**Kick-off: wheeled security patrol robot**

The regional prison service wants an outdoor robot that patrols fixed routes, streams video to the guard post and returns to a charging dock. It frees guards from night rounds. The service buys by tender, about 100 robots a year. It scores price against running cost, so aim for a middle-priced product that site staff can keep going.

**Route and size**
- Passes gates 750 mm clear and rides in a lift 1,050 mm deep.
- Turns back in a passage 2.4 m wide without shunting.
- No taller than 1,450 mm, so that a guard sees over it; cameras look all round from at least 1.1 m.
- No more than 110 kg, for the van's ramp.

**Duty**
- Patrols at 5 km/h and runs 8 hours on a charge, moving for 60% of that time.
- Climbs 15° with 5 kg of added sensors, and holds there with the power off.
- Keeps all its wheels on the ground with a 35 mm bump under any one of them.
- Dropping off a kerb puts up to 3 kN upward on one wheel.

**People**
- If an end of the robot touches a person, it stops before pushing harder than 150 N.
- Anyone beside it can stop it. Guards can then push a stopped or flat robot for at least 20 minutes.

**Environment**
- Rain, dust and washing to IP55; -20 to +40 °C.

**Dock**
- The existing dock charges 48 V packs. It has two contacts 84 mm apart, about 405 mm above the ground, and a coded magnet beside them. Nothing exposed on the robot may be live away from the dock.

**Upkeep**
- Filters and fuses are changed from outside. The battery comes out without removing the body.

Processes, materials and suppliers are open.

# The design

## Loads behind the brief

My mass target is 80 kg, but the pieces add up to an estimated 92 kg. With 5 kg of payload I size for 97 kg.

- Slope: 97 × 9.81 × sin 15° = 246 N, or 6.9 Nm at each of four 225 mm wheels.
- Speed: 5 km/h is 118 rpm.
- Energy: 8 h × 140 W (my target) = 1,120 Wh.
- Kerb: 3 kN up through one wheel.

## Turning back in 2.4 m

| Layout | At this wheelbase and track (590, 474) | Verdict |
|---|---|---|
| Fixed wheels, skid steering | At friction 0.8 each tyre resists with 190 N at 295 mm but drives at only 237 mm, so it turns only by spinning its tyres | Wears tyres |
| Front axle steers 35.5° | Bumper tip sweeps a 3.2 m circle | Too wide |
| Both axles steer against each other | Centre at 295/tan 35.5° + 237 = 651 mm; the tip sweeps about 2.2 m | Chosen |

Each axle has one servo, a crank and two tie rods. The crank's pins are 59 mm out and 40 mm apart, and the 90 mm arms toe in by 16°, so all four wheels follow one centre within 0.9°. A tyre scrubs at about 4 Nm, which asks some 5 Nm of the servo; it gives 20, and 40 at peak.

## Four wheels on a 35 mm bump

A rigid frame would lift a wheel. Four sprung legs would add four sets of guides. I let the rear beam rock ±5° on a lengthwise tube instead: 474 × sin 5° = 41 mm. Two coil springs centre it and rubber buffers end the swing. Beside each buffer stand the heads of two M8 screws, which catch the beam once the rubber has given 2.5 mm.

## Wheel, leg and kerb

A central motor would need jointed shafts to steered wheels, so each wheel has its own hub motor: 15 Nm rated against 6.9. A power-off brake in each hub holds 20 Nm.

The kingpin stands over the wheel's centre, so a vertical blow puts hardly any bending on it. Two 32005 taper bearings carry it.

- Axle, C45, 20 mm with 17 mm flats and a 9 mm bore: 3,000 × 55 / 740 mm³ = 223 MPa, against about 305. The nut's preload adds to that: its torque must keep it under 82 × 229 = 18,800 N. The notch at the flats has to be worked out for repeated drops.
- Leg, S355, 52 × 10 mm just above the axle: 3,000 × 60 / 867 mm³ = 208 MPa, against 355.
- Beam, 60 × 50 mm, at its pocket: 3,000 × 129 / 6,900 mm³ = 56 MPa, against about 240.

The leg's slot is open below, so a wheel drops out with its lead still in it.

## Touching a person

Down a wet 15° slope I count on 2.2 m/s² and 80 ms of delay. From 5 km/h that is 0.55 m; a bumper with that stroke breaks the length limit. So the robot creeps at 0.08 m/s unless lidar, depth cameras and ultrasonic sensors all report 1 m clear. From creep speed it stops in 6.4 + 1.5 = 7.9 mm.

Each bar is 660 mm wide, as the robot is, so that it also leads the steered tyres. A bar of about 540 mm, as wide as the aprons' ends, would leave some 60 mm at each side that feels nothing.

The bar has a rubber safety edge that trips at 15 N and gives 3 mm. Behind it the bar moves 14 mm on two sprung rods. In the middle the remaining 4.9 mm takes 2 × (55.6 + 1.09 × 4.9) = 122 N. The rods slide separately, so a corner hit swings the bar and does not jam it.

## Keeping water from the electronics

Large formed shells vary in size, so the seam between them gets a hollow seal that works in gaps from 4 to 10.5 mm. The lower deck is the floor of the dry room inside. The body's inner shelf and two hoods over the servos close on it with hollow sponge seals, soft enough not to bow the sheet. A filter fan blows in at the tail and a second fan blows out through the deck.

The plastic body grows more than the deck. Its ten nuts therefore slide ±1.7 mm in slots that point at the deck's middle.

The mast bolts to the tower inside, so the shells carry none of its load.

## Pieces at 100 a year

Injection moulds would not pay at this volume.

| Pieces | Material | Process and what it asks |
|---|---|---|
| Body shells, aprons, hoods, mast foot | ASA | Vacuum formed: taper, round edges, routed openings |
| Sensor panels, blocks, guides | PA12 | Laser sintered |
| Welded frame | Aluminium 5052-H32 | Laser cut, bent; critical holes drilled after welding |
| Decks, mast plate, belly doors | Aluminium 5052-H32 | Laser cut; upper deck bent |
| Beams, pillow blocks, mast plug and cap | Aluminium 6061-T6 | Milled; bearing seats bored in one set-up |
| Hubs | Aluminium 6061-T6 | Turned, anodised |
| Mast tube | Aluminium 6063-T6 | Sawn, milled |
| Axles, kingpins, pivot tube | Steel C45 | Turned, zinc plated |
| Legs | Steel S355 | Laser cut, bent |
| Arms, cranks, servo brackets | Steel S235 | Laser cut; brackets bent |
| Studs, shelf nuts, spacers | Stainless 303 | Turned |

Bought: motors, brakes, servos, bearings, tyres, seals, battery, drivers, computer, sensors and fans.

## Power, stopping and cables

A 48 V, 30 Ah pack holds 1,440 Wh. Two contactors in series feed the wheel drivers, and either one alone cuts both. The stop button at the tail opens them and the brakes fall in, while cameras and radio stay on.

A key switch lifts the brakes from a separate 24 V, 1.5 Ah battery: 36 Wh / 60 W = 36 minutes.

The charging contacts are dead until the dock's magnet closes a relay.

Electronic fuses on the control board guard the 12 V loads, and a self-resetting breaker guards the brake-release battery. Plain fuses there would lie inside the body, out of reach.

Each motor lead leaves through the hollow axle, climbs the leg and hangs in a slack loop. I estimate 233 mm of loop on the shorter side against 214 needed at full lock and rock; this is to be tested. Drivers, servos, control board and computer share a CAN chain.

## Building and servicing it

1. Weld and coat the frame, then clinch in its nuts.
2. Fit the front axle with its wheels, then its steering; then the same at the rear.
3. Mount the lower deck, belly doors, tower and upper deck.
4. Hang the battery tray on its studs and screw it up; bolt on the mast.
5. Lower on the dark shell, then the white one over the mast; fit cap, foot and hatch.
6. Add aprons and bumpers.

The 48 V fuses, the filter mat and the switches are in a panel at the tail. The battery drops out below: one plug, four screws and a 14 mm slide.

The exhaust fan's filter would be out of reach above the deck, so it hangs under it, behind a slotted door in the belly pan. Two screws hold the door and two the filter. Both belly pans are the same piece, so the left one has a door too.

## Check against the brief

The model that follows still lacks three changes, and all hold up its release: steering for a robot that is pushed, a wider track with ballast, and a stop button at the nose.

| Target | Verdict |
|---|---|
| 750 mm gate, 1,050 mm lift | Met as drawn: about 660 wide, 944 long. Width to be checked with the wider track |
| Turn in 2.4 m | Met as drawn: the bumper's tip sweeps 2 × √((651 + 330)² + 472²) = 2,180 mm. A wider track adds to that: to be checked |
| Height 1,450; cameras above 1.1 m | Met: 1,300; 1,238 mm. All-round view to be tested |
| 110 kg | Met by estimate: 92 kg, over my own target. With the payload on, 110 - 97 = 13 kg is left for ballast |
| 5 km/h; 15° with 5 kg | Met: 6.9 of 15 Nm at 118 rpm |
| Hold without power | Met: 20 Nm brakes |
| 8 hours | Not shown: the pack gives 1,440 / 8 = 180 W. 12 V loads of up to 91 W and brakes at 60% × 60 W leave 53 W of that for driving and losses. The real draw, also in the cold, has to be worked out; above 180 W the pack must grow |
| 35 mm bump | Met: 41 mm |
| 3 kN kerb drop | Under yield by calculation at leg and beam; at the axle, preload and notch are still to be settled. Screw heads catch the rear beam before its buffers flatten; axle seats, rear buffers and these stops to be tested |
| 150 N on a person | Met by calculation at creep speed: 122 N in the middle and 126 N at the worst spot, with a bar as wide as the robot. Not shown for someone who steps in nearer than 0.55 m at 5 km/h: the sensors' side view and the speed near people have to be worked out |
| Stop by a bystander; push 20 min | Stop met only near the tail: from the nose the button is some 800 mm off, so a second one is needed there. Push missed if it stops in a bend: 36 min, cold to be tested, but the steering stays as it stopped. A larger release battery must also power the servos and a hand control, so that guards can steer as they push. Its size, the control and a feed to the servos past the open safety relay have to be worked out |
| IP55, -20 to +40 °C | To be tested |
| Dock contacts, none live | Met: 84 mm apart, about 406 mm up, dead until the magnet closes the relay |
| Upkeep | Met: the filter mat and the 48 V fuses at the tail, the exhaust fan's filter and the battery from below, with the robot on stands. The 12 V loads and the brake-release battery have no fuse to change |
| Middle price, running cost | Not costed: both have to be worked out before the tender |
| Patrol, video, return to dock | Not shown: lidar, cameras and router are fitted, but the software isn't part of the model |

Weak spots I accept, or must change, work out or test:

- **Tipping.** A slow push of 92 × 9.81 × 237 / 1,300 = 165 N at the mast's top tips the robot, and somewhat less does once the rear axle has rocked. A wider track would cost gate clearance. It must grow all the same, with ballast low down; how far has to be worked out for someone leaning on the mast, within the gate, the 2.4 m passage and 110 kg.
- **Rear buffers.** At the end of the rock a kerb drop can put 3,000 × 237 / 92 = 7.7 kN on one 20 mm rubber buffer, which alone would flatten. The screw heads beside it take the blow instead, at a little over 6° of rock: 3,000 × 237 / 98 = 7.3 kN. The pivot then pulls the axle seat up with 10.3 kN, which makes 5,150 × 63 / 2,590 = 125 MPa at the pillow blocks' bolts, against about 190. How the seat bears it across its slot, and how deep the heads mark the beam, is to be tested.
- **Head-on kerb strike.** The same 3 kN fore and aft would put 3,000 × 237 / 103 = 6.9 kN sideways and 3,000 × 170 / 103 = 5.0 kN vertically on each pivot bearing. Together that is 8.5 kN, over its static rating of about 7.8. It would also twist the leg's top to 3,000 × 129 / (0.3 × 68 × 10²) = 190 MPa of shear, close to yield. Whether the route has such strikes must be asked of the service; if so, the pivot needs larger bearings and the leg a thicker top.
- **Bumper between middle and rod.** Pushed 50 mm off the middle, the bar meets an outer buffer after 14 × 130 / 272 = 6.7 mm. From 0.1 m/s it would need 7.3, and turning it about that buffer would take (64.6 × 112 + 55.6 × 272) / 142 = 157 N. That is why the robot creeps at 0.08 m/s: the bar then moves only 6.4 + 1.5 - 3 = 4.9 mm. The worst spot is now 15 mm off the middle, where the bar just meets the buffer: (64.6 × 112 + 55.6 × 272) / 177 = 126 N. The price is that creeping takes a quarter longer.
- **Bumper tips.** They stand some 60 mm out past the aprons' corners and can hook a fence as the robot turns; to be tested on the route. If they do, their ends must be swept back.
- **Lidar.** The mast's corners hide about 13° each; the cameras should cover those, to be tested.

design.py (build123d, millimetres) builds the pieces and their assembly, and ends with product, the parts list, where each made piece names the folder of its shop programs. Its other words: bodies: what moves as one, the first standing still; joins: how the copies of a body hold; joints: a tree, each at 0 in the pose drawn; stops: copies that meet at the end of a range; loops: pins that close a linkage; rolls: how it runs on the floor; springs: their two ends; cables: drawn only; order: each copy with the way it comes from, and how far; show: about six seconds of the product at work; along: threaded on before the wire is fixed; carries: the load of its use; yearly: how many are made in a year; spec: the ratings, loads, sizes and flows of such a product; drives: what moves each axis; tools: tool points with their payload. Part 1 of 5:

FILE: design.py
"""Outdoor patrol robot: four steered hub-motor wheels, a rocking rear axle, a formed body and a sensor mast."""
import functools
import math
from collections import defaultdict

from build123d import *


# ================================================================ sizes
# x runs from nose to tail; the robot's left side is -y.
HEIGHT = 1300
WHEELBASE, TRACK = 590, 474
TYRE_D, TYRE_W, TREAD_BLOCKS, TREAD_DEPTH = 225, 76, 18, 8
STEER_POSE, STEER_RANGE, ROCK_RANGE = 35, 45, 5
PITCH = {3: 0.5, 4: 0.7, 5: 0.8, 6: 1.0, 8: 1.25, 10: 1.5}
CLEAR = {3: 3.4, 4: 4.5, 5: 5.5, 6: 6.6, 8: 9, 10: 11}
CLINCH = {4: (5.4, 7.9, 2), 5: (6.4, 8.7, 2), 6: (8.7, 11, 4)}  # hole, body and height of self-clinching nuts
STANDOFF_HOLE, STANDOFF_H = {3: 4.2, 4: 7.1}, 8
INSERT_D, INSERT_DEPTH = 6, 13  # hole for a melted-in M5 insert
CUT_PLAY = 0.3  # in laser-cut holes that take a shaft

# Body: height, half length and half width of the lower shell's outside
BODY_ROWS = [(100, 438, 305), (400, 412, 295), (650, 361, 270), (850, 316, 209), (960, 292, 151)]
BODY_FULLNESS = 4.3
WALL, GLUE_LINE, SHUT_LINE = 3, 0.2, 1.5  # large pieces stand a shut line apart; small blocks are pressed home on a glue line
SEAM_GAP, TAPE_T = 2, 3  # foam under the charge contacts is squeezed by a third
SKIRT_Z, SEAM_Z, SEAM_ANGLE, SEAM_LAP = 136, 608, 14.5, 20
SEAM_STEP, SEAM_RAMP = 6, (-8, 4)  # under the white rim the dark shell steps in, between these heights over the seam
SEAM_BULB, SEAM_BULB_UP = 12, 11  # a hollow seal in the gap of 8 that this leaves: it seals from 4 to 10.5
SEAM_GUIDES, SEAM_GUIDE_PAD, SEAM_GUIDE_UP, SEAM_GUIDE_REACH, SEAM_GUIDE_FLARE = (0, 68, 112, 180, 248, 292), (24, 30), 21, 18, 30
ROOF_Z, ROOF_EDGE, UPPER_SPAN = 961, 10, (470, 951)
CAP_LENGTH, CAP_WIDTH, CAP_X, CAP_RIM_Z, CAP_TOP_Z, CAP_CROWN = 604, 310, -6, 963, 987, 55
CAP_BOSSES, CAP_BOSS_D = [(x, y) for x in (-70, 160) for y in (-60, 60)], 24
BALL_D, BALL_UP, BALL_BARB, BALL_SOCKET = 8, 11, 0.4, (16, -4.5, 8)  # the socket's diameter, mouth and back
STUD_WASHER, STUD_WASHER_SQUEEZE, STUD_THREAD = (16, 2), 0.4, 14
ANTENNA_X, ANTENNA_HOLE = 45, 14
HATCH_Z, HATCH, HATCH_OPENING = 810, (240, 176, 25), (190, 108, 20)
GASKET, GASKET_OPENING = (212, 142, 28), (196, 126, 20)
GASKET_T, HATCH_GAP = 5, 3  # a hollow D, which follows hatch and shell where they bow between the screws
END_LEAN = 12  # of the nose and the tail above the seam
HATCH_SCREWS, RIVET_NUT_D = [(u * y, HATCH_Z + v * z) for y, z in ((113, 42), (55, 78)) for u in (1, -1) for v in (1, -1)], 6
STOP_AT, STOP_HOLE = (0, 835), 22.5  # IEC 60947-5-1 panel hole

# Aprons and arches, drawn at the tail
APRON_INNER, APRON_OUTER, APRON_BOTTOM, APRON_TOP = 168, 448, 120, 318
APRON_CORNER, APRON_CROWN, APRON_DRAFT, APRON_EDGE = 118, 3000, 3, 9
APRON_KNEE_Z, APRON_SIDE = 275, [(140, 331), (290, 314), (450, 262)]
ARCH_X, ARCH_WIDTH, ARCH_TOP, ARCH_CORNER = 294, 254, 304, 108
END_CUT_Z, END_CUT_WIDTH, END_CUT_X = 236, 440, 340  # behind the apron
LEG_BLOCK_SCREW, LEG_BLOCK_Y, LEG_BLOCK_H = (161, 315), 305, 40
END_BLOCK_SCREWS, END_BLOCK_W, END_BLOCK_H = [(413, 50), (413, -50)], 140, 35
BUMPER_X, BUMPER_Z, BUMPER_LENGTH, BUMPER_T, BUMPER_H, EDGE_T = 454, 131, 660, 12, 20, 6
BUMPER_NOTCH_X, BUMPER_NOTCH_Z = 430, 143  # in the apron, behind the bar
BUMPER_BUFFERS, BUMPER_LEAD_Y, BUMPER_LEAD_HOLE = (-182, 0, 182), -25, 11  # the hole passes an M8 plug
GUIDE_Y, GUIDE_D, GUIDE_LENGTH, GUIDE_X, GUIDE_PLATE_H = 80, 14, 190, 278, 35
GUIDE_ROD_D = GUIDE_D - 0.08  # 13.95 when anodised, in bushes that close to 14.04 as they are pressed in
TONGUE_T, TONGUE_LENGTH, TONGUE_TIP, TONGUE_SLOT = 6, 12, 5, (22, 6.2)  # the flat end of a rod, and its room in the bar
BUMPER_PIN_D, BUMPER_PIN_HOLE, BUMPER_FLOAT = 4, 4.1, 2
GUIDE_BUSH_D, GUIDE_BUSH_LENGTH, GUIDE_BUSH_FLANGE, GUIDE_COLLAR = 16, 7, (22, 1), (30, 11)
BUMPER_SPRING_D, BUMPER_SPRING_WIRE, BUMPER_SPRING_COILS, BUMPER_SPRING_FREE = 20, 2, 22, 180  # 55 to 70 N each

# Nose and tail panels, visor and lights, drawn at the tail
PANEL_Z, PANEL_OPENING, PANEL_LAP, PANEL_FLOOR_X, PANEL_LEAN, PANEL_T = 399, (270, 120, 12), 10, 400, 9.5, 3
PANEL_LEDGE, PANEL_RIB, PANEL_RIBS = (30, 4), 20, (-143, -70, 70, 143)
DEPTH_CAMERA, DEPTH_CAMERA_AT, DEPTH_CAMERA_SCREWS = (90, 25, 25), (0, 40, 4), 45
DEPTH_CAMERA_DIP, CAMERA_FLOOR_T = 22, 4  # its 58 degree view takes in the ground from 0.3 m before the bumper
CAMERA_PLUG_D, CAMERA_GROOVE = 15, (17, 22.2, 1.5)  # O-ring 17 x 2
SONARS, SONAR_D, SONAR_BOSS, SONAR_PROUD = [(u, -36) for u in (-100, 0, 100)], 18, 10, 2.5
CONTACT, CONTACT_T, CONTACTS, CONTACT_SCREWS, CONTACT_SEAT_D = (56, 22, 4), 8, [(42, 6), (-42, 6)], 34, 12
CONTACT_SLEEVE, CONTACT_POST = (8, SEAM_GAP + PANEL_T, 4, 8.2), (10, 10, 5, 11.2)  # diameter, length, thread and its depth
LUG_T, LUG_LENGTH, LUG_BARREL, LUG_SPLAY, LUG_WASHER_T, CONTACT_WASHER_T = 1, 18, 5, 30, 1.2, 1
CONTACT_RIB = (6, 24, 12)  # stands higher than the contacts, so that nothing flat bridges them
SPEAKER_AT, DOCK_SWITCH_AT, DOCK_SWITCH = (102, 30), (-102, 30), (36, 26, 13)
SERVICE_Z, SERVICE_FLOOR_X, SERVICE_LEAN, SERVICE_RIB = 560, 369, 12, 8
SWITCH_AT, KEY_AT = (104, 26), (104, -28)
# Units in the service panel: place, cover (width, height, thickness) and the body that passes the panel
SERVICE_UNITS = {"Filter fan": ((-75, 0), (110, 110, 12), (91, 91, 45)), "Fuse block": ((28, 0), (80, 110, 16), (50, 91, 30))}
VISOR_Z, VISOR_TOP_Z, VISOR_X, VISOR_WIDTH, VISOR_LIP = 460, 488, 424, (178, 152), 4
LIGHT_Z, LIGHT_WAY, LIGHT_SHIFT, LIGHT_SLOT, LIGHT_PROUD = 404, 45, -82, (146, 12.4), 4
LENS_BACK, LENS_EAR, LED_STRIP = 11, 4, (130, 8, 2)

# Mast
MAST_X, MAST_W, MAST_WALL, MAST_CORNER, MAST_CAP_T = -169, 100, 4, 8, 5
FOOT_W, FOOT_TOP_Z, CALL_Z, CALL_W = 132, 1095, 1040, 42
FOOT_SCREW_Z, FOOT_SPACER, FOOT_HOLE_D = 1070, (8, 6), 8.5  # the screw clamps a steel spacer on the tube, and that pegs the foot
CALL_SOCKET_Z, CALL_PLUG_D, CALL_PLUG_T, CALL_LEAD_HOLE = 1005, 12, 5, 13
LIDAR_Z, LIDAR_D, LIDAR_BANDS, LIDAR_SCREWS = 1097, 87, (25, 56, 12), 20
WINDOW_Z, LIDAR_WINDOW, WINDOW_REBATE = 1147, (76, 92, 5), (82, 98, 8)
CAMERA_Z, PORT_D, PORT_GLASS_D, GLASS_T = 1238, 34, 41, 2
CAMERA_LENS_D, CAMERA_LENGTH, CAMERA_LAMP = 16, 24.5, (20, 11, 4)
MAST_BORE, MAST_LEAD_IN, SEAT_W = 94, 1.5, 90.6  # the tube's ends are milled to size; the lidar's seat passes the tightest raw bore
PLUG_T, PLUG_PLAY, PLUG_BORE, PLUG_BOLTS, PLUG_LEAD, PLUG_LEAD_D = 14, 0.2, 30, 30, 38.5, 9
CAP_SPIGOT, CAP_SCREW_DOWN, CARRIER_W, CARRIER_SCREWS, CAMERA_SCREWS = 17, 12, 40, 28, 13
CAP_GROOVE_Z, CAP_GROOVE_W, CAP_CORD, CAP_GLAND = 3, 3.4, 2.5, 2.15  # the O-ring lies above the cap's screw and is squeezed by 14%
PRY_D, PRY_DEPTH = 14, 2
COLLAR_PLAY, COLLAR_W, COLLAR_FLANGE, COLLAR_H = 0.6, 10, 14, 10
# The wiper's lip is bent by 2: the collar's play of 0.6, a tube 0.3 under size and 0.4 of the roof's growth leave 0.7. It lies above the mast's lowest countersinks
WIPER_T, WIPER_H, WIPER_LIP, WIPER_ROOT, WIPER_PRESS = 4, 12, 3, 2, 2

# Welded frame
BELLY_Z, BELLY_T, PAN_LENGTH, PAN_END_Y, ACCESS_D = 130, 3, 312, 288, 14
RAIL_Y, RAIL_T, RAIL_END, RAIL_SHOULDER = 100, 5, 425, 160
BULKHEAD_X, BULKHEAD_END, BULKHEAD_FLANGE = 150, 283, 34
END_PLATE_W, END_PLATE_Z, END_PLATE_TOP, END_FLANGE, END_BEND = 384, 117, 160, (50, 25), 7  # the flange narrows toward its tips, to clear the steered tyres
TOW_EYE, TOW_EYE_D = (345, 160), 30
SEAT, SEAT_T, REAR_SEAT_Z = (140, 224), 12, 241
SHEET_BEND = 4
BATTERY, STRAP_X, STRAP_W, STRAP_T, STRAP_SCREW_Y = (370, 150, 160), 90, 30, 2, 89
MAT_T, MAT_SQUEEZE = 6, 2
TRAY, TRAY_WINGS, TRAY_SCREW, TRAY_GRIP, TRAY_GRIP_Y = (352, 196), (240, 280), (105, 118), (90, 24), 115
TRAY_STUDS, STUD_SHOULDER, STUD_HEAD, KEYHOLE = [(-76, 113), (62, 125)], (12, 4), (18, 2), 14  # the two pairs differ in width, so the tray hangs one way only
STUD_LENGTH = STUD_SHOULDER[1] + STUD_HEAD[1]
BATTERY_PLUG, BATTERY_PLUG_Z, BATTERY_LEADS = (16, 102, 30), 50, (-42, -14, 14, 42)

# Decks and tower
DECK_Z, DECK_T, LOWER_DECK = 376, 3, (760, 562, 145)
DECK_TOP = DECK_Z + DECK_T
MAST_Z, MAST_PLATE_T, MAST_PLATE_WINDOW = ROOF_Z - WALL, 5, (196, 200, 40)
MAST_PLATE = [(-235, 60), (-145, 140), (140, 140), (175, 80)]  # corners of one half
MAST_PLATE_Z = MAST_Z - MAST_PLATE_T
POST_AT, POST_W, POST_LENGTH, POST_THREAD, DECK_SCREW_Y = 128, 18, MAST_PLATE_Z - DECK_TOP, 18, 240
BRACE_W, BRACE_T, BRACE_END, BRACE_INSETS = 25, 6, 12, (32, 46)
UPPER_DECK_Z, UPPER_DECK_X, UPPER_FLANGE, UPPER_SCREW_Z = 665, (-137, 255), 28, 651
FOAM_W, FOAM_T, FOAM_CROWN = 8, 8, 3  # a hollow D, soft enough not to bow the deck's narrow ends; standoffs and the shelf's nuts hold it at 5
SEAL_Z = DECK_Z + STANDOFF_H
SHELF_T, SHELF_LAP, SHELF_SCREW_INSET, SHELF_SCREW_X, SHELF_LOBE, SHELF_NOTCH_X = 5, 25, 21, 180, 17, 396.5
SHELF_NUT_D, SHELF_NUT_FLATS, SHELF_NUT_HEAD, SHELF_PAD, SHELF_WASHER = 10, 8, (16, 3), (20, 4), (18, 2)
SHELF_SLIDE = 1.7  # each way; 45 K move the furthest nut 1.3 on the deck
SHELF_TOP = SEAL_Z + SHELF_T
SHELF_NUT_LENGTH = SHELF_TOP - DECK_Z
CLEAT_LENGTH, CLEAT_Y, CLEAT_H = 260, 270, 28
HOOD_X, HOOD_OPENING, HOOD_H, HOOD_DRAFT, HOOD_EDGE, HOOD_FLANGE = 276, (128, 196, 25), 53, 5, 9, (154, 246)
HOOD_SCREW, HOOD_LEAD = (55, 116), (-36, 20)
HOOD_ROOF_T = 2.75  # the sheet thins as it is drawn
HOOD_TOP = HOOD_H - WALL + HOOD_ROOF_T
GLANDS, GROMMET_HOLE = {"Cable gland": (16, 6), "Motor gland": (20, 9)}, 26  # thread and cable
GLAND_HOLE, MOTOR_GLAND_HOLE = (thread + 0.25 for thread, _ in GLANDS.values())
MOTOR_LEAD_D, COUPLER_AT, COUPLER_D = GLANDS["Motor gland"][1], (285, 138), 12
MOTOR_LOOP = 130  # from the beam's middle to the corner of a motor lead's loop, which stays slack at full lock and full rock
BATTERY_GLAND_X, MOTOR_GLAND, UPPER_GROMMETS = 186, (320, 148), [(117, -35), (117, 35)]
FAN_AT, FAN_W, FAN_H, FAN_HOLES, FAN_OPENING, FILTER_T = (0, 200), 80, 25, 71.5, 76, 8  # 80 mm fan frame
FILTER_OPENING, FILTER_DOOR, DOOR_SCREW_X = (170, 84, 6), (224, 92, 6), 100  # in and under each belly pan
BOARD, BOARD_T, BOARD_AT, BOARD_HOLES = (130, 90), 1.6, (-210, -195), (120, 80)
# Bought boxes: size over the ears, places (x, y, turn) on the deck, and the number of sockets on top
LOWER_BOXES = {
    "Wheel driver": ((150, 90, 32), [(-85, 0, 90), (85, 0, 90)], 7),
    "Converter 24 V": ((110, 74, 32), [(-215, 190, 0)], 3),
    "Converter 12 V": ((110, 74, 32), [(215, 190, 0)], 2),
    "Charge relay": ((100, 36, 36), [(0, 38, 90)], 5),
    "Contactor": ((130, 36, 50), [(0, 114, 0), (-6, -114, 180)], 6),
    "Safety relay": ((150, 66, 30), [(223, -190, 0)], 16),
    "Release battery": ((130, 66, 40), [(0, -195, 0)], 4),
    "Inertial unit": ((64, 40, 22), [(0, -50, 90)], 1),
}
UPPER_BOXES = {
    "Computer": ((200, 170, 60), [(0, 0, 0)], 16),
    "Network switch": ((110, 70, 28), [(190, -50, 0)], 4),
    "Router": ((110, 70, 28), [(190, 50, 0)], 3),
}
BOXES, EAR, EAR_T, SOCKET_H, SOCKET_PITCH = LOWER_BOXES | UPPER_BOXES, 10, 3, 9, 16
# The control board's sockets
BOARD_SOCKETS = {"supply": (38, 33), "computer": (16, 33), "switch": (-4, 33), "router": (-24, 33), **{f"light {k}": (10 * k - 60, -38) for k in (1, 2, 3, 4)},
                 "intake fan": (-56, -22), "exhaust fan": (-56, -11), "bus in": (-8, -38), "bus out": (3, -38), "front sonars": (21, -38), "rear sonars": (43, -38), "field": (56, 2)}

# Axle beam, pivot and steering, with x toward the robot's end
BEAM_Z, BEAM_W, BEAM_H = 260, 60, 50
BEAM_BOLTS = [(x, y) for x in (-18, 18) for y in (-34, 34)]
BEAM_POCKET, BEAM_POCKET_Y, BEAM_POCKET_DEPTH = (48, 96, 11), 156, 43
SPRING_Y, SPRING_D, SPRING_WIRE, SPRING_COILS, SPRING_FREE = 60, 36, 6, 4.5, 60  # 93 N/mm each, 12 N m a degree of rock
SPRING_POCKET_D, SPRING_POCKET_DEPTH = 40, 35
BUFFER_Y, BUFFER_D, BUFFER_H = 92, 20, 10
ROCK_STOP_X = 20  # M8 heads, 8 high, at each side of a rear buffer: they stop the beam once the rubber has given 2.5
PIVOT_Z, PIN_D, PIVOT_BORE, SPACER_LENGTH = 282, 25, 25.03, 14
BEARINGS = {"6003": (17, 35, 10, 22.8), "6004": (20, 42, 12, 27), "6205": (25, 52, 15, 33.6)}  # all with two rubber seals
TAPER_D, TAPER_T, TAPER_CUP = 47, 15, 11.5  # 32005 X, back to back; static rating 33 kN
PILLOW_T, PILLOW_W, PILLOW_BASE, PILLOW_BOLT_Y, PILLOW_RELIEF = 20, 62, (98, 15), 39, 44
PILLOW_X = BEAM_W / 2 + SPACER_LENGTH
PIVOT_HALF = PILLOW_X + BEARINGS["6205"][2]
CIRCLIP_T, CIRCLIP_GROOVE = 1.75, (49.5, 1.85)  # DIN 472, 47 x 1.75
V_RING_D, V_RING_W = 45, 7  # seat and fitted width of a V-ring VA 45
BEARING_RECESS = (BEAM_H - SPACER_LENGTH) / 2 - TAPER_T
CUP_SEATS = [BEARING_RECESS + TAPER_T + z for z in (0, SPACER_LENGTH)]  # above the beam's underside
ARM_Z, LEVER_T, ARM_LENGTH, ARM_ANGLE, KINGPIN_FLATS = BEAM_Z + BEAM_H + V_RING_W, 8, 90, 16, 20
ROD_END_W, ROD_END_REACH, CRANK_LENGTH, CRANK_SPREAD, CRANK_BOLTS, CRANK_PILOT = 12, 36, 59, 20, 10, 12
CRANK_Z = ARM_Z + LEVER_T + ROD_END_W
BRACKET_Z, BRACKET_T, BRACKET_W, BRACKET_LEG_Y, BRACKET_END_Y = 354, 4, 40, 67, 95
BRACKET_SCREWS = [(x, y) for x in (-10, 10) for y in (-87, 87)]
SERVO_D, SERVO_H, SERVO_PILOT, SERVO_BOLTS = 80, 62, 50, 24
LEG_Z, LEG_T, LEG_W, LEG_FOOT_W, LEG_OFFSET, LEG_BEND = 246, 10, 68, 50, 55, 20
CLIP_X, CLIP_UP, CLIP_T, WASHER_D, WASHER_T = 13, 92, 1.6, 32, 5
KINGPIN_BOLTS, KINGPIN_PILOT, KINGPIN_FLANGE_T = 16.5, 16, 7
KINGPIN_TOP = ARM_Z + LEVER_T - 0.5 - LEG_Z

# Turned profiles: diameter, place along the axis, and a chamfer where there is one
RIM_D, RIM_FLANGE_D, RIM_HALF, MAGNET_D, TYRE_BORE = 156, 166, 35, 140, 148  # the rim is knurled under the tyre
SEATS = {size: row[1] - 0.015 for size, row in BEARINGS.items()} | {"32005": TAPER_D - 0.03}  # N7 for outer rings with one shoulder, P7 for the cups
ENCODER, ENCODER_Z, ENCODER_T = (46, 62), 32.5, 2.5
HUB_SHELL = [(0, 48), (24, 48, 0.6), (24, 46), (104, 46, 2), (110, 40), (146, 40, 1), (146, 38), (RIM_FLANGE_D, 38, 0.6), (RIM_FLANGE_D, RIM_HALF, 0.4),
             (RIM_D, RIM_HALF), (RIM_D, -RIM_HALF, 0.5), (MAGNET_D, -RIM_HALF, 0.5), (MAGNET_D, 21), (134, 21, 0.4), (134, 32),
             (ENCODER[1] + 0.1, 32), (ENCODER[1] + 0.1, ENCODER_Z), (SEATS["6003"], ENCODER_Z, 0.5), (SEATS["6003"], 42), (29, 42), (29, 43), (0, 43)]
HUB_COVER = [(SEATS["6004"], -32, 0.5), (MAGNET_D - 0.06, -32, 0.5), (MAGNET_D - 0.06, -RIM_HALF), (RIM_FLANGE_D, -RIM_HALF, 0.4), (RIM_FLANGE_D, -38, 0.6), (54, -38),
             (54, -53, 1), (27, -53, 0.3), (27, -51), (35, -51), (35, -44, 0.5), (SEATS["6004"], -44)]
COVER_SCREWS, COVER_SCREW_R, BRAKE_SCREWS, BRAKE_SCREW_R, BRAKE_D = 6, 74, 3, 45, 110
AXLE_D, AXLE_END_Z, AXLE_FLATS, AXLE_FLATS_Z, AXLE_BORE, AXLE_LEAD_Z, AXLE_THREAD = 20, -81, 17, -54.5, 9, -5, 20
SHEATH_BORE, SHEATH_Z, CORES_D = 11, -69, 6.5  # the motor cable's sheath ends in the axle, and its 14 cores go on bare
WHEEL_AXLE = [(0, 41.5), (17, 41.5, 0.6), (17, 31.5), (22, 31.5), (22, 26), (28, 26, 0.5), (28, 18), (AXLE_D, 18), (AXLE_D, AXLE_END_Z, 1),
              (SHEATH_BORE, AXLE_END_Z), (SHEATH_BORE, SHEATH_Z), (AXLE_BORE, SHEATH_Z), (AXLE_BORE, -1), (0, 1.7)]  # the outer bearing floats by 0.5
KEY_W, KEY_LENGTH, KEY_Z, KEY_SINK = 6, 40, -8, 3.5  # DIN 6885 A
SEAL_SLEEVE = [(20.05, -44, 0.3), (25, -44, 0.6), (25, -LEG_OFFSET, 0.3), (20.05, -LEG_OFFSET, 0.3)]
KINGPIN = [(0, KINGPIN_TOP), (PIN_D, KINGPIN_TOP, 0.6), (PIN_D, KINGPIN_FLANGE_T, 0.8), (64, KINGPIN_FLANGE_T, 0.5), (64, 0, 0.5),
           (KINGPIN_PILOT - 0.05, 0), (KINGPIN_PILOT - 0.05, -4, 0.5), (0, -4)]
INNER_SPACER = [(25.1, SPACER_LENGTH, 0.3), (31, SPACER_LENGTH, 0.3), (31, 0, 0.3), (25.1, 0, 0.3)]
SEAL_COLLAR = [(25.1, V_RING_W + BEARING_RECESS, 0.3), (33, V_RING_W + BEARING_RECESS, 0.3), (33, V_RING_W - 0.5), (V_RING_D, V_RING_W - 0.5, 0.5),
               (V_RING_D, 0, 0.5), (25.1, 0, 1)]
PIVOT_TUBE = [(8.5, PIVOT_HALF - 0.5), (PIN_D, PIVOT_HALF - 0.5, 0.6), (PIN_D, 0.5 - PIVOT_HALF, 0.6), (8.5, 0.5 - PIVOT_HALF)]
GUIDE_ROD = [(0, TONGUE_TIP), (GUIDE_ROD_D, TONGUE_TIP, 0.5), (GUIDE_ROD_D, -GUIDE_LENGTH, 1), (0, -GUIDE_LENGTH)]  # from its pin
TRAY_STUD = [(CLEAR[6], 0, 0.3), (STUD_SHOULDER[0], 0, 0.2), (STUD_SHOULDER[0], -STUD_SHOULDER[1]), (STUD_HEAD[0], -STUD_SHOULDER[1], 0.6),
             (STUD_HEAD[0], -STUD_LENGTH, 0.3), (CLEAR[6], -STUD_LENGTH, 0.3)]
SHELF_NUT = [(5 - PITCH[5], SHELF_NUT_LENGTH), (SHELF_NUT_D, SHELF_NUT_LENGTH, 1), (SHELF_NUT_D, 0), (SHELF_NUT_HEAD[0], 0, 0.3),
             (SHELF_NUT_HEAD[0], -SHELF_NUT_HEAD[1]), (5 - PITCH[5], -SHELF_NUT_HEAD[1])]
PIN_THREAD = 20

BASE, TOP = (Align.CENTER, Align.CENTER, Align.MIN), (Align.CENTER, Align.CENTER, Align.MAX)
SIDES = (1, -1)
UP, DOWN, FLIP = (0, 0, 1), (0, 0, -1), Rot(180, 0, 0)


# ================================================================ features that many pieces share
def tan(angle):
    return math.tan(math.radians(angle))


def square(half):
    return mirrored(half, half)


def mirrored(x, y):
    return [(u * x, v * y) for u in SIDES for v in SIDES]


def grown(size, by):
    """The sizes of a rounded rectangle, larger all round."""
    return size[0] + 2 * by, size[1] + 2 * by, size[2] + by


def polar(radius, count, start=0):
    return [(radius * math.cos(a), radius * math.sin(a)) for a in (math.radians(start + 360 * k / count) for k in range(count))]


def facing(point, normal):
    """A place whose z points out of a face."""
    return Plane(origin=point, z_dir=normal).location


def drilled(d, depth):
    Cylinder(d / 2, depth, align=TOP, mode=Mode.SUBTRACT)


def tapped(d, depth):
    """A blind thread, drilled three pitches deeper."""
    drilled(d, depth)
    drilled(d - PITCH[d], depth + 3 * PITCH[d])


def countersunk(d, depth):
    drilled(CLEAR[d], depth)
    Cone(CLEAR[d] / 2, 1.12 * d, 1.12 * d - CLEAR[d] / 2, align=TOP, mode=Mode.SUBTRACT)


def corners(profile):
    """The corners (radius, z) of a turned profile, with its chamfers cut."""
    spots, out = [Vector(p[0] / 2, p[1]) for p in profile], []
    for k, (p, at) in enumerate(zip(profile, spots)):
        near = (spots[k - 1], spots[(k + 1) % len(spots)])
        out += [at + (other - at).normalized() * p[2] for other in near] if len(p) > 2 else [at]
    return [(p.X, p.Y) for p in out]


def turned(profile):
    with BuildPart() as part:
        with BuildSketch(Plane.XZ):
            Polygon(*corners(profile), align=None)
        revolve(axis=Axis.Z)
    return part.part


def ring(inside, outside, low, high, edge=0.0):
    broken = (edge,) if edge else ()
    return turned([(inside, high, *broken), (outside, high, *broken), (outside, low, *broken), (inside, low, *broken)])


def band(inside, outside, thickness):
    """A flat ring between two rounded rectangles."""
    with BuildPart() as part:
        with BuildSketch():
            RectangleRounded(*outside)
            RectangleRounded(*inside, mode=Mode.SUBTRACT)
        extrude(amount=thickness)
    return part.part


def folded(middle, thickness, radius):
    """The section of a bent sheet, from the corners of its middle line."""
    with BuildSketch() as section:
        with BuildLine():
            FilletPolyline(*middle, radius=radius + thickness / 2)
        trace(line_width=thickness)
    return section.sketch


def double_d(d, flats):
    with BuildSketch() as hole:
        Circle(d / 2)
        Rectangle(flats, d + 2, mode=Mode.INTERSECT)
    return hole.sketch


def lever(eyes):
    """The outline round a row of eyes (x, y, radius), taken anticlockwise."""
    with BuildSketch() as shape:
        points = []
        for (x, y, r), (u, v, s) in zip(eyes, eyes[1:] + eyes[:1]):
            way = math.atan2(v - y, u - x) - math.acos((r - s) / math.dist((x, y), (u, v)))
            points += [(x + r * math.cos(way), y + r * math.sin(way)), (u + s * math.cos(way), v + s * math.sin(way))]
        with BuildLine():
            for k, (x, y, r) in enumerate(eyes):
                a, b = points[2 * k - 1], points[2 * k]
                long_way = (a[0] - x) * (b[1] - y) < (a[1] - y) * (b[0] - x)
                RadiusArc(a, b, r if long_way else -r, short_sagitta=not long_way)
                Line(b, points[2 * k + 1])
        make_face()
    return shape.sketch


# ================================================================ body surfaces
def oval_curve(a, b, power, grow=0.0, lean=(0.0, 0.0), flare=0.0, reach=None):
    """A full oval of half axes a and b, grown square to a wall that leans in, then flared in its own plane; with reach, only so many steps to each side of +x."""
    points, ways = [], polar(1, 48)
    for c, s in ways[-reach:] + ways[:reach + 1] if reach else ways:
        r = (abs(c) ** power + abs(s) ** power) ** (-1 / power)
        u, v = r * c, r * s
        nx, ny = math.copysign(abs(u) ** (power - 1), u) / a, math.copysign(abs(v) ** (power - 1), v) / b
        flat, nz = math.hypot(nx, ny), abs(u) ** power * lean[0] / a + abs(v) ** power * lean[1] / b
        step = grow * math.hypot(flat, nz) / flat**2 + flare / flat
        points.append(Vector(a * u + step * nx, b * v + step * ny))
    return Edge.make_spline(points, periodic=not reach, parameters=list(range(len(points) + (not reach))))


def oval(*sizes):
    return Face(Wire([oval_curve(*sizes)]))


def body_row(z):
    """Half length and half width at any height, on a smooth curve through the rows."""
    weights = [math.prod((z - other[0]) / (row[0] - other[0]) for other in BODY_ROWS if other is not row) for row in BODY_ROWS]
    return [sum(w * row[i] for w, row in zip(weights, BODY_ROWS)) for i in (1, 2)]


def body_lean(z):
    return [below - above for below, above in zip(body_row(z - 0.5), body_row(z + 0.5))]


def girth(z, grow=0.0, flare=0.0):
    return oval(*body_row(z), BODY_FULLNESS, grow, body_lean(z), flare)


def tail_patch(inner, outer, low, high, reach=6):
    """A layer of the body's back wall, between two heights."""
    with BuildPart() as patch:
        for k in range(5):
            z = low + (high - low) * k / 4
            near, far = (oval_curve(*body_row(z), BODY_FULLNESS, grow, body_lean(z), 0, reach) for grow in (inner, outer))
            with BuildSketch(Plane.XY.offset(z)):
                add(Face(Wire([near, Edge.make_line(near @ 1, far @ 1), far, Edge.make_line(far @ 0, near @ 0)])))
        loft()
    return patch.part


def on_tail(y, z, grow):
    """A place on the back of the body, with z out of the wall."""
    def spot(y, z):
        a, b = body_row(z)
        return Vector(a * (1 - abs(y / b) ** BODY_FULLNESS) ** (1 / BODY_FULLNESS), y, z)
    normal = (spot(y + 1, z) - spot(y - 1, z)).cross(spot(y, z + 1) - spot(y, z - 1)).normalized()
    return facing(spot(y, z) + normal * grow, normal)


@functools.cache
def hull(grow, low=100, high=760):
    """The solid body between two heights, grown all round."""
    with BuildPart() as body:
        for k in range(7):
            z = low + (high - low) * k / 6
            with BuildSketch(Plane.XY.offset(z)):
                add(girth(z, grow))
        loft()
    return body.part


def seam(rise=0.0):
    return Plane((0, 0, SEAM_Z + rise), x_dir=(1, 0, tan(SEAM_ANGLE)), z_dir=(-tan(SEAM_ANGLE), 0, 1))


def seam_section(grow, rise, arcs=60):
    """The body's section along the seam, as a chain of arcs."""
    rim = hull(grow, *UPPER_SPAN).intersect(seam(rise)).faces()[0].outer_wire()
    points = rim.positions([k / (2 * arcs) for k in range(2 * arcs)])
    return Face(Wire([Edge.make_three_point_arc(points[k - 2], points[k - 1], points[k]) for k in range(0, 2 * arcs, 2)]))


SEAM_DEPTH = SEAM_GAP + SEAM_STEP + WALL  # from the white shell's inside to the dark one's; both are formed on the tool


def on_seam(turn):
    """A place inside the white shell, over the dark shell's rim, so many degrees round from the tail; x runs along the seam, and z out of the wall."""
    def spot(turn, z):
        (a, b), (c, s) = body_row(z), polar(1, 1, turn)[0]
        r = (abs(c / a) ** BODY_FULLNESS + abs(s / b) ** BODY_FULLNESS) ** (-1 / BODY_FULLNESS)
        return Vector(r * c, r * s, z)
    z = SEAM_Z
    for _ in range(8):
        normal = (spot(turn + 0.1, z) - spot(turn - 0.1, z)).cross(spot(turn, z + 1) - spot(turn, z - 1)).normalized()
        place = Plane(spot(turn, z) + normal * SEAM_GAP, x_dir=seam().z_dir.cross(normal), z_dir=normal)
        z -= seam(SEAM_LAP).to_local_coords(place.from_local_coords((0, -SEAM_GUIDE_UP, -SEAM_DEPTH))).Z
    return place.location


@functools.cache
def tub(inset):
    """The dark part of the body, stepped in where the white part laps over it."""
    low, high = (rise - inset / 2 for rise in SEAM_RAMP)
    with BuildPart() as rebate:
        with Locations(seam(low - 1)):
            Box(1000, 700, 400, align=BASE)
        loft([seam_section(1 - inset, low - 2), seam_section(-SEAM_STEP - 1 - inset, high + 2)], ruled=True, mode=Mode.SUBTRACT)
        add(hull(-SEAM_STEP - inset, *UPPER_SPAN), mode=Mode.SUBTRACT)
    return hull(-inset) - rebate.part


@functools.cache
def tower(inset):
    """The white part of the body, rolling over into the roof; it laps over the lower shell."""
    grow, radius, centre = SEAM_GAP + WALL - inset, ROOF_EDGE - inset, ROOF_Z - ROOF_EDGE
    with BuildPart() as body:
        with BuildSketch(Plane.XY.offset(centre)):
            add(girth(centre, grow))
        for rise in (0.45, 0.75, 0.92, 1):
            with BuildSketch(Plane.XY.offset(centre + radius * rise)):
                add(girth(centre, grow - radius, radius * math.sqrt(1.02 - rise**2)))
        loft()
        add(hull(grow, *UPPER_SPAN))
    return body.part


@functools.cache
def dome(inset):
    """The roof cap as a solid: a flat top that rolls down to the rim."""
    rise = CAP_TOP_Z - CAP_RIM_Z
    with BuildPart() as body:
        for turn in (-14, 1, 16, 31, 46, 61, 76):
            c, s = math.cos(math.radians(turn)), math.sin(math.radians(turn))
            back, up = CAP_CROWN * (1 - c) + turn / 6, rise * s / math.sin(math.radians(76))
            slope = math.atan2(CAP_CROWN * s + math.degrees(1) / 6, rise * c) if turn < 76 else math.pi / 2
            with BuildSketch(Plane.XY.offset(up - inset * math.sin(slope))):
                add(oval(CAP_LENGTH / 2, CAP_WIDTH / 2, 3.6, -back - inset * math.cos(slope)))
        loft()
    return body.part


@functools.cache
def loaf(inset):
    """An apron as a solid: the arch's profile swept across on a slight crown, with a drafted wall at each side."""
    low, lean, rise = APRON_BOTTOM - 20, tan(APRON_DRAFT), APRON_TOP - inset - APRON_BOTTOM
    with BuildSketch(Plane.XZ) as profile:
        Polygon((APRON_INNER + inset - 20 * lean, low), (APRON_OUTER - inset + 20 * lean, low),
                (APRON_OUTER - inset - rise * lean, APRON_TOP - inset), (APRON_INNER + inset + rise * lean, APRON_TOP - inset), align=None)
        fillet(profile.vertices().group_by(Axis.Y)[-1], APRON_CORNER - inset)
    crown, side = Axis((APRON_OUTER - APRON_CROWN, 0, 0), (0, 0, 1)), Edge.make_three_point_arc(*APRON_SIDE)
    with BuildPart() as body:
        revolve(profile.sketch.rotate(crown, -10), crown, 20)
        for hand in SIDES:
            with Locations((side.arc_center.X, hand * side.arc_center.Y, low)):
                Cone(side.radius - inset + 20 * lean, side.radius - inset - 230 * lean, 250, rotation=(0, 0, 180), align=BASE, mode=Mode.INTERSECT)
        ends = [f for f in body.faces() if abs(f.center().Y) > APRON_SIDE[-1][1] - 20]
        fillet([e for f in ends for e in f.edges() if e.center().Z > low + 1], APRON_EDGE - inset)
    return body.part


def arch_opening(x=ARCH_X):
    with BuildSketch(Plane.XZ) as opening:
        with Locations((x, ARCH_TOP)):
            RectangleRounded(ARCH_WIDTH, 400, ARCH_CORNER, align=(Align.CENTER, Align.MAX))
    return opening.sketch


def tail_window(z, size, x=200):
    with BuildSketch(Plane.YZ.offset(x)) as window:
        with Locations((0, z)):
            RectangleRounded(*size)
    return window.sketch


def hatch_window(size, lean=END_LEAN):
    with BuildSketch(Pos(body_row(HATCH_Z)[0] + SEAM_GAP + WALL, 0, HATCH_Z) * Rot(0, -lean, 0) * Plane.YZ.location) as window:
        RectangleRounded(*size)
    return window.sketch


LENS = Rot(0, 0, LIGHT_WAY) * Pos(0, LIGHT_SHIFT, 0)  # x points out of a light's slot


def light_slot():
    """A light's slot at the corner +x +y, about the light's own height."""
    with BuildSketch(LENS * Pos(350, 0, 0) * Plane.YZ.location) as slot:
        SlotOverall(*LIGHT_SLOT)
    return slot.sketch


ENDS = [Rot(0, 0, 180), Rot(0, 0, 0)]  # nose, tail
LIGHT_PLACES = [end * Pos(0, 0, LIGHT_Z) * Rot(flip, 0, 0) for end in ENDS for flip in (0, 180)]
PANEL, SERVICE = (Plane((x, 0, z), x_dir=(0, 1, 0), z_dir=(1, 0, tan(lean))).location
                  for x, z, lean in ((PANEL_FLOOR_X, PANEL_Z, PANEL_LEAN), (SERVICE_FLOOR_X, SERVICE_Z, SERVICE_LEAN)))
CAMERA_SEAT = Pos(*DEPTH_CAMERA_AT) * Rot(PANEL_LEAN + DEPTH_CAMERA_DIP, 0, 0)
CAMERA_FLOOR = CAMERA_SEAT * Pos(0, 0, -DEPTH_CAMERA[2])
SONAR_SEATS = [Pos(u, v, SONAR_PROUD) * Rot(PANEL_LEAN, 0, 0) for u, v in SONARS]  # level
CONTACT_HOLES = [(u + hand * CONTACT_SCREWS / 2, v) for u, v in CONTACTS for hand in SIDES]
CONTACT_BOSSES = [(0, *CONTACT_POST), *[(hand * CONTACT_SCREWS / 2, *CONTACT_SLEEVE) for hand in SIDES]]
HATCH_IN, HATCH_SPAN = SEAM_GAP + WALL + HATCH_GAP, (HATCH_Z - HATCH[1] / 2 - 20, HATCH_Z + HATCH[1] / 2 + 20)


# ================================================================ shells and covers
def make_lower_shell():
    with BuildPart() as shell:
        add(tub(0))
        add(tub(WALL), mode=Mode.SUBTRACT)
        split(bisect_by=seam(SEAM_LAP), keep=Keep.BOTTOM)
        split(bisect_by=Plane.XY.offset(SKIRT_Z), keep=Keep.TOP)
        for end in ENDS:
            extrude(end * arch_opening(), amount=400, both=True, mode=Mode.SUBTRACT)
            extrude(end * tail_window(END_CUT_Z - 100, (END_CUT_WIDTH, 200, 6), END_CUT_X), amount=200, mode=Mode.SUBTRACT)
            extrude(end * tail_window(PANEL_Z, PANEL_OPENING), amount=300, mode=Mode.SUBTRACT)
        extrude(tail_window(SERVICE_Z, PANEL_OPENING), amount=300, mode=Mode.SUBTRACT)
        for at in LIGHT_PLACES:
            extrude(at * light_slot(), amount=200, mode=Mode.SUBTRACT)
    return shell.part


def make_seam_tape():
    """A hollow D of sponge, stuck on the dark shell's step. It is drawn solid and at its free height, half of its squeeze in each wall."""
    base = (SEAM_GAP - SEAM_STEP - SEAM_BULB) / 2
    with BuildPart() as tape:
        for rows, mode in ((((0.5, -0.5), (1, -0.2), (1, 0.2), (0.5, 0.5)), Mode.ADD), (((0, -0.5), (0, 0.5)), Mode.SUBTRACT)):
            loft([seam_section(base + out * SEAM_BULB, SEAM_BULB_UP + up * SEAM_BULB) for out, up in rows], ruled=True, mode=mode)
    return tape.part


def make_seam_guide():
    """Bonded in the white shell, its tongue leads in behind the dark shell's rim, and keeps the seam from opening by more than a shut line."""
    (width, height), slope = SEAM_GUIDE_PAD, tan(SEAM_GUIDE_FLARE)
    root, tip = ((y, (y + SEAM_GUIDE_UP) * slope - SEAM_DEPTH - SHUT_LINE) for y in (-height / 2, -SEAM_GUIDE_UP - SEAM_GUIDE_REACH))
    with BuildPart() as guide:
        with BuildSketch(Plane.YZ):
            Polygon((height / 2, -GLUE_LINE), (-height / 2, -GLUE_LINE), root, tip, (tip[0], tip[1] - WALL), (root[0], root[1] - 2 * WALL), (height / 2, -WALL), align=None)
        extrude(amount=width / 2, both=True)
    return guide.part


def roof_openings():
    """Room for the mast and the antenna's lead."""
    with BuildSketch(Plane.XY.offset(MAST_Z - 1)) as openings:
        with Locations((MAST_X, 0)):
            RectangleRounded(*grown(MAST_SECTION, 1))
        with Locations((ANTENNA_X, 0)):
            Circle(ANTENNA_HOLE / 2)
    return openings.sketch


def make_upper_shell():
    with BuildPart() as shell:
        add(tower(0))
        add(tower(WALL), mode=Mode.SUBTRACT)
        split(bisect_by=seam(), keep=Keep.TOP)
        extrude(roof_openings(), amount=10, mode=Mode.SUBTRACT)
        extrude(hatch_window(HATCH_OPENING, -END_LEAN), amount=70, both=True, mode=Mode.SUBTRACT)  # routed with the shell lying on its nose
        with Locations(*[(x, y, ROOF_Z) for x, y in CAP_BOSSES]):
            drilled(CLEAR[5], 5)
        with Locations(*[on_tail(y, z, HATCH_IN) for y, z in HATCH_SCREWS]):
            drilled(RIVET_NUT_D, 8)
    return shell.part


def cap_opening():
    with BuildSketch() as opening:
        with Locations((MAST_X - CAP_X, 0)):
            RectangleRounded(*grown(MAST_SECTION, 1))
    return opening.sketch


def make_roof_cap():
    with BuildPart() as cap:
        add(dome(0))
        add(dome(WALL), mode=Mode.SUBTRACT)
        split(bisect_by=Plane.XY, keep=Keep.TOP)
        extrude(cap_opening(), amount=40, mode=Mode.SUBTRACT)
    return cap.part


def make_cap_boss():
    """A cup under the roof cap for a rubber socket, drawn about the ball that this snaps over."""
    (d, mouth, back), top = BALL_SOCKET, CAP_TOP_Z - WALL - ROOF_Z - BALL_UP
    return turned([(0, top), (CAP_BOSS_D, top), (CAP_BOSS_D, top - 2), (d + 4, back), (d + 4, mouth), (d + 0.2, mouth, 0.5), (d + 0.2, back), (0, back)])


@functools.cache
def apron_joint():
    """Points of the line on which an apron's inside comes within a shut line of the body: up one leg, over the arches and round the end, and down the other."""
    covered = (loaf(WALL) - hull(SHUT_LINE, 90)).faces().filter_by(GeomType.BSPLINE).sort_by(SortBy.AREA)[-1]
    joint = Wire([e for e in covered.edges() if e.center().Z > APRON_BOTTOM - 19])
    half = [Vector(p.X, abs(p.Y), p.Z) for p in (joint @ (k / 160) for k in range(81))]
    spots, knee = half + [Vector(p.X, -p.Y, p.Z) for p in half[-2::-1]], next(k for k, p in enumerate(half) if p.Z > APRON_KNEE_Z)
    return spots[:knee + 2], spots[knee - 1:1 - knee], spots[-knee - 2:]


def make_apron():
    left, top, right = apron_joint()
    with BuildPart() as apron:
        add(loaf(0))
        add(loaf(WALL), mode=Mode.SUBTRACT)
        split(bisect_by=Plane.XY.offset(APRON_BOTTOM), keep=Keep.TOP)
        for hand in SIDES:
            extrude(Pos(0, hand * 320, 0) * arch_opening(), amount=90, both=True, mode=Mode.SUBTRACT)
        with BuildSketch(Plane.XY.offset(APRON_BOTTOM)):
            with BuildLine():
                bay = Spline(*[(p.X, p.Y) for p in top])
                Line(bay @ 1, bay @ 0)
            make_face()
        extrude(amount=APRON_TOP, mode=Mode.SUBTRACT)
        with BuildSketch(Plane.YZ):
            with BuildLine():
                legs = [Spline(*[(p.Y, p.Z) for p in leg]) for leg in (left, right)]
                Line(legs[0] @ 1, legs[1] @ 0)
                Line(legs[1] @ 1, legs[0] @ 0)
            make_face()
        extrude(amount=ARCH_X - APRON_CORNER / 2, mode=Mode.SUBTRACT)
        with Locations((BUMPER_NOTCH_X, 0, BUMPER_NOTCH_Z)):
            Box(50, BUMPER_LENGTH, 50, align=(Align.MIN, Align.CENTER, Align.MAX), mode=Mode.SUBTRACT)
    return apron.part


def make_right_leg_block():
    """Bonded in the corner of an apron's inner leg, it stands on an ear of the belly pan."""
    with BuildPart() as block:
        with Locations((ARCH_X - ARCH_WIDTH / 2, LEG_BLOCK_Y, FLOOR_Z)):
            Box(30, 40, LEG_BLOCK_H, align=(Align.MAX, Align.MIN, Align.MIN))
        add(loaf(WALL + GLUE_LINE), mode=Mode.INTERSECT)
        with Locations(Pos(*LEG_BLOCK_SCREW, FLOOR_Z) * FLIP):
            drilled(INSERT_D, INSERT_DEPTH)
    return block.part


def make_left_leg_block():
    return mirror(make_right_leg_block(), Plane.XZ)


def make_end_block():
    """Bonded inside an apron's end wall, it stands on the end plate's flange."""
    inner, outer = END_BLOCK_SCREWS[0][0] - 7, APRON_OUTER - 10
    with BuildPart() as block:
        with Locations((inner, 0, END_PLATE_TOP)):
            Box(APRON_OUTER - inner, END_BLOCK_W, 4, align=(Align.MIN, Align.CENTER, Align.MIN))
        with Locations((outer, 0, END_PLATE_TOP)):
            Box(10, END_BLOCK_W, END_BLOCK_H, align=(Align.MIN, Align.CENTER, Align.MIN))
        with Locations(*[(inner, y, END_PLATE_TOP) for _, y in END_BLOCK_SCREWS]):
            Box(outer - inner, 14, INSERT_DEPTH + 3, align=(Align.MIN, Align.CENTER, Align.MIN))
        add(loaf(WALL + GLUE_LINE), mode=Mode.INTERSECT)
        with Locations(*[Pos(x, y, END_PLATE_TOP) * FLIP for x, y in END_BLOCK_SCREWS]):
            drilled(INSERT_D, INSERT_DEPTH)
    return block.part

def make_hatch():
    with BuildPart() as hatch:
        extrude(hatch_window(HATCH), amount=30, both=True)
        add(tail_patch(HATCH_IN, HATCH_IN + WALL, *HATCH_SPAN), mode=Mode.INTERSECT)
        with Locations(*[on_tail(y, z, HATCH_IN + WALL + 1) for y, z in HATCH_SCREWS]):
            drilled(CLEAR[4], 6)
        with Locations(on_tail(*STOP_AT, HATCH_IN + WALL + 1)):
            drilled(STOP_HOLE, 6)
    return hatch.part


def make_hatch_gasket():
    """A hollow D of sponge, drawn as the band that it fills at its free height"""
    with BuildPart() as gasket:
        extrude(hatch_window(GASKET), amount=30, both=True)
        extrude(hatch_window(GASKET_OPENING), amount=30, both=True, mode=Mode.SUBTRACT)
        add(tail_patch(SEAM_GAP + WALL, SEAM_GAP + WALL + GASKET_T, *HATCH_SPAN), mode=Mode.INTERSECT)
    return gasket.part


def panel_tray(at):
    """A recessed tray whose rim is bonded behind the shell's opening; z points out of its floor."""
    with BuildPart() as tray:
        with BuildSketch(Plane.XY.offset(-PANEL_T)):
            RectangleRounded(*grown(PANEL_OPENING, PANEL_LAP))
        extrude(amount=20)
        add(at.inverse() * tail_patch(-WALL - GLUE_LINE, 30, at.position.Z - 90, at.position.Z + 90, 5), mode=Mode.SUBTRACT)
        with BuildSketch():
            RectangleRounded(*PANEL_OPENING)
        extrude(amount=20, mode=Mode.SUBTRACT)
    return tray.part


@functools.cache
def sensor_tray():
    """A tray with level seats for the sonars, a sleeve that dips the depth camera, and a ribbed ledge that is bonded on the shelf."""
    width, height, depth = DEPTH_CAMERA
    (reach, thick), half = PANEL_LEDGE, PANEL_OPENING[0] / 2 + PANEL_LAP
    ledge = PANEL.inverse() * Pos(SHELF_NOTCH_X + 3, 0, SHELF_TOP)
    with BuildPart() as tray:
        add(panel_tray(PANEL))
        with Locations(ledge):
            Box(reach, 2 * half, thick, align=(Align.MAX, Align.CENTER, Align.MIN))
        with BuildSketch(*[ledge * Pos(0, y, thick) * Plane.XZ.location for y in PANEL_RIBS]):
            Polygon((-PANEL_RIB, 0), (0, 0), (-PANEL_RIB * tan(PANEL_LEAN), PANEL_RIB), align=None)
        extrude(amount=PANEL_T / 2, both=True)
        with Locations(*SONAR_SEATS):
            Cylinder(SONAR_D / 2 + 3, SONAR_BOSS, align=TOP)
            drilled(SONAR_D, SONAR_BOSS)
        with BuildSketch(CAMERA_SEAT):
            SlotOverall(width + 2 * PANEL_T, height + 2 * PANEL_T)
        extrude(amount=-depth - CAMERA_FLOOR_T)
        with BuildSketch(CAMERA_SEAT):
            SlotOverall(width + 0.6, height + 0.6)
        extrude(amount=depth, both=True, mode=Mode.SUBTRACT)
        with Locations(CAMERA_FLOOR):  # the camera's plug passes the floor, inside an O-ring
            drilled(CAMERA_PLUG_D, CAMERA_FLOOR_T)
            add(ring(*CAMERA_GROOVE[:2], -CAMERA_GROOVE[2], 0), mode=Mode.SUBTRACT)
            with Locations(*[(hand * DEPTH_CAMERA_SCREWS / 2, 0) for hand in SIDES]):
                drilled(CLEAR[3], CAMERA_FLOOR_T)
    return tray.part


def make_nose_panel():
    with BuildPart() as panel:
        add(sensor_tray())
        with BuildSketch():
            with Locations((0, 14)):
                SlotOverall(PANEL_OPENING[0] - 24, 6)
        extrude(amount=4)
    return panel.part


def make_tail_panel():
    with BuildPart() as panel:
        add(sensor_tray())
        with Locations((0, CONTACTS[0][1])):
            Box(*CONTACT_RIB, align=BASE)
        with Locations(*CONTACT_HOLES):  # two seats inside each gasket take the dock's push
            Cylinder(CONTACT_SEAT_D / 2, SEAM_GAP, align=BASE)
        with Locations(*CONTACTS):
            for x, d, *_ in CONTACT_BOSSES:
                with Locations((x, 0, SEAM_GAP)):
                    drilled(d + 0.5, SEAM_GAP + PANEL_T)
        with Locations(SPEAKER_AT):
            with Locations((0, 0), *polar(8, 6), *polar(16, 12)):
                drilled(4, PANEL_T)
    return panel.part


def unit_screws(name):
    width, height, _ = SERVICE_UNITS[name][1]
    return mirrored(width / 2 - 5, height / 2 - 15)


def make_service_panel():
    """Filter, fuses, main switch and key switch are all reached from outside here."""
    with BuildPart() as panel:
        add(panel_tray(SERVICE))
        with Locations((0, 0, -PANEL_T - SERVICE_RIB)):
            add(band(PANEL_OPENING, grown(PANEL_OPENING, PANEL_T), SERVICE_RIB))
        with Locations(SWITCH_AT, KEY_AT):
            drilled(STOP_HOLE, PANEL_T)
        for name, (at, _, (width, height, _)) in SERVICE_UNITS.items():
            with Locations(at):
                Box(width + 1, height + 1, PANEL_T, align=TOP, mode=Mode.SUBTRACT)
                with Locations(*unit_screws(name)):
                    drilled(CLEAR[4], PANEL_T)
    return panel.part


def make_visor():
    with BuildPart() as visor:
        for z, x, width in ((VISOR_Z, VISOR_X, VISOR_WIDTH[0]), (VISOR_Z + VISOR_LIP, VISOR_X, VISOR_WIDTH[0]), (VISOR_TOP_Z, body_row(VISOR_TOP_Z)[0] + 2, VISOR_WIDTH[1])):
            with BuildSketch(Plane.XY.offset(z)):
                with Locations((x, 0)):
                    RectangleRounded(60, width, 4, align=(Align.MAX, Align.CENTER))
        loft(ruled=True)
        add(tail_patch(-70, 0.2, VISOR_Z - 20, VISOR_TOP_Z + 20, 4), mode=Mode.SUBTRACT)
    return visor.part


def light_line(flare, half):
    """Nine points along a light, so far outside the body's wall."""
    wall = LENS.inverse() * oval_curve(*body_row(LIGHT_Z), BODY_FULLNESS, 0, body_lean(LIGHT_Z), flare)
    return [(max(p.X for p in wall.find_intersection_points(Axis((0, y, 0), (1, 0, 0)))), y) for y in (half * k / 4 for k in range(-4, 5))]


def arcs(points):
    for k in range(0, len(points) - 1, 2):
        ThreePointArc(*points[k:k + 3])


LENS_HALF, LENS_T = LIGHT_SLOT[0] / 2 - GLUE_LINE, LIGHT_SLOT[1] - 2 * GLUE_LINE


def lens_ears():
    """The tips of the ears that stop a lens against the inside of the wall."""
    return light_line(-WALL - 1, LENS_HALF + LENS_EAR)[::8]


def lens_blank():
    """The lens as it is cut from the sheet, with square ends."""
    front, back, ears = light_line(LIGHT_PROUD, LENS_HALF), light_line(-LENS_BACK, LENS_HALF + LENS_EAR), lens_ears()
    with BuildPart() as blank:
        with BuildSketch():
            with BuildLine():
                arcs(front)
                arcs(back)
                for k in (0, -1):
                    Polyline(front[k], (ears[k][0], front[k][1]), ears[k], back[k])
            make_face()
        extrude(amount=LENS_T / 2, both=True)
    return blank.part


def make_light_lens():
    """A bar of light-diffusing opal acrylic. It comes through its slot from inside, up to its ears; the LED strip shines into its back."""
    with BuildPart() as lens:
        add(lens_blank())
        for x, y in lens_ears():
            with BuildSketch(Plane.YZ.offset(x)):
                with Locations((y, 0)):
                    Rectangle(2 * (LENS_EAR + LENS_T / 2), LENS_T)
                SlotOverall(2 * LENS_HALF, LENS_T, mode=Mode.SUBTRACT)
            extrude(amount=30, mode=Mode.SUBTRACT)
    return lens.part


def make_led_strip():
    length, width, thick = LED_STRIP
    front, back = light_line(-LENS_BACK - 0.1, length / 2), light_line(-LENS_BACK - thick, length / 2)
    with BuildPart() as strip:
        with BuildSketch():
            with BuildLine():
                arcs(front)
                arcs(back)
                for k in (0, -1):
                    Line(front[k], back[k])
            make_face()
        extrude(amount=width / 2, both=True)
    return strip.part


DECK_CORNER = Vector(LOWER_DECK[0] / 2 - LOWER_DECK[2], LOWER_DECK[1] / 2 - LOWER_DECK[2])
SHELF_SCREWS = [(x, hand * (LOWER_DECK[1] / 2 - SHELF_SCREW_INSET)) for x in (-SHELF_SCREW_X, 0, SHELF_SCREW_X) for hand in SIDES]
SHELF_SCREWS += mirrored(*tuple(DECK_CORNER + Vector(LOWER_DECK[2] - SHELF_SCREW_INSET, 0).rotate(Axis.Z, 15))[:2])
SHELF_PLACES = [Pos(x, y) * Rot(0, 0, math.degrees(math.atan2(-x, y))) for x, y in SHELF_SCREWS]  # y points away from the deck's middle


def shelf_outline():
    """It stands a shut line off the shell's wall, and is notched round the panels."""
    wall = oval_curve(*body_row(SHELF_TOP), BODY_FULLNESS, -WALL - SHUT_LINE, body_lean(SHELF_TOP))
    with BuildSketch() as outline:
        with BuildLine():
            arcs([wall @ (k % 64 / 64) for k in range(65)])
        make_face()
        with Locations(*[(hand * (SHELF_NOTCH_X + 15), 0) for hand in SIDES]):
            Rectangle(30, PANEL_OPENING[0] + 2 * (PANEL_LAP + SHUT_LINE), mode=Mode.SUBTRACT)
    return outline.sketch


def shelf_hole():
    return double_d(SHELF_NUT_D + CUT_PLAY, SHELF_NUT_FLATS + CUT_PLAY)


def make_shell_shelf():
    """One unbroken ring that comes down on the deck's seal, with a lobe round each nut; it is bonded under the panels' ledges and the cleats."""
    with BuildSketch() as opening:
        RectangleRounded(*grown(LOWER_DECK, -SHELF_LAP))
        with Locations(*SHELF_SCREWS):
            Circle(SHELF_LOBE, mode=Mode.SUBTRACT)
        fillet([v for v in opening.vertices() if any(math.dist((v.X, v.Y), at) < SHELF_LOBE + 0.1 for at in SHELF_SCREWS)], SHELF_T)
    with BuildPart() as shelf:
        with BuildSketch():
            add(shelf_outline())
            add(opening.sketch, mode=Mode.SUBTRACT)
            with Locations(*SHELF_PLACES):
                add(shelf_hole(), mode=Mode.SUBTRACT)
        extrude(amount=SHELF_T)
    return shelf.part


def make_shelf_pad():
    """Cemented under the shelf, it steadies the nut, and stops the shelf after 1 when someone leans on the body."""
    with BuildPart() as pad:
        with BuildSketch():
            Circle(SHELF_PAD[0] / 2)
            add(shelf_hole(), mode=Mode.SUBTRACT)
        extrude(amount=SHELF_PAD[1])
    return pad.part
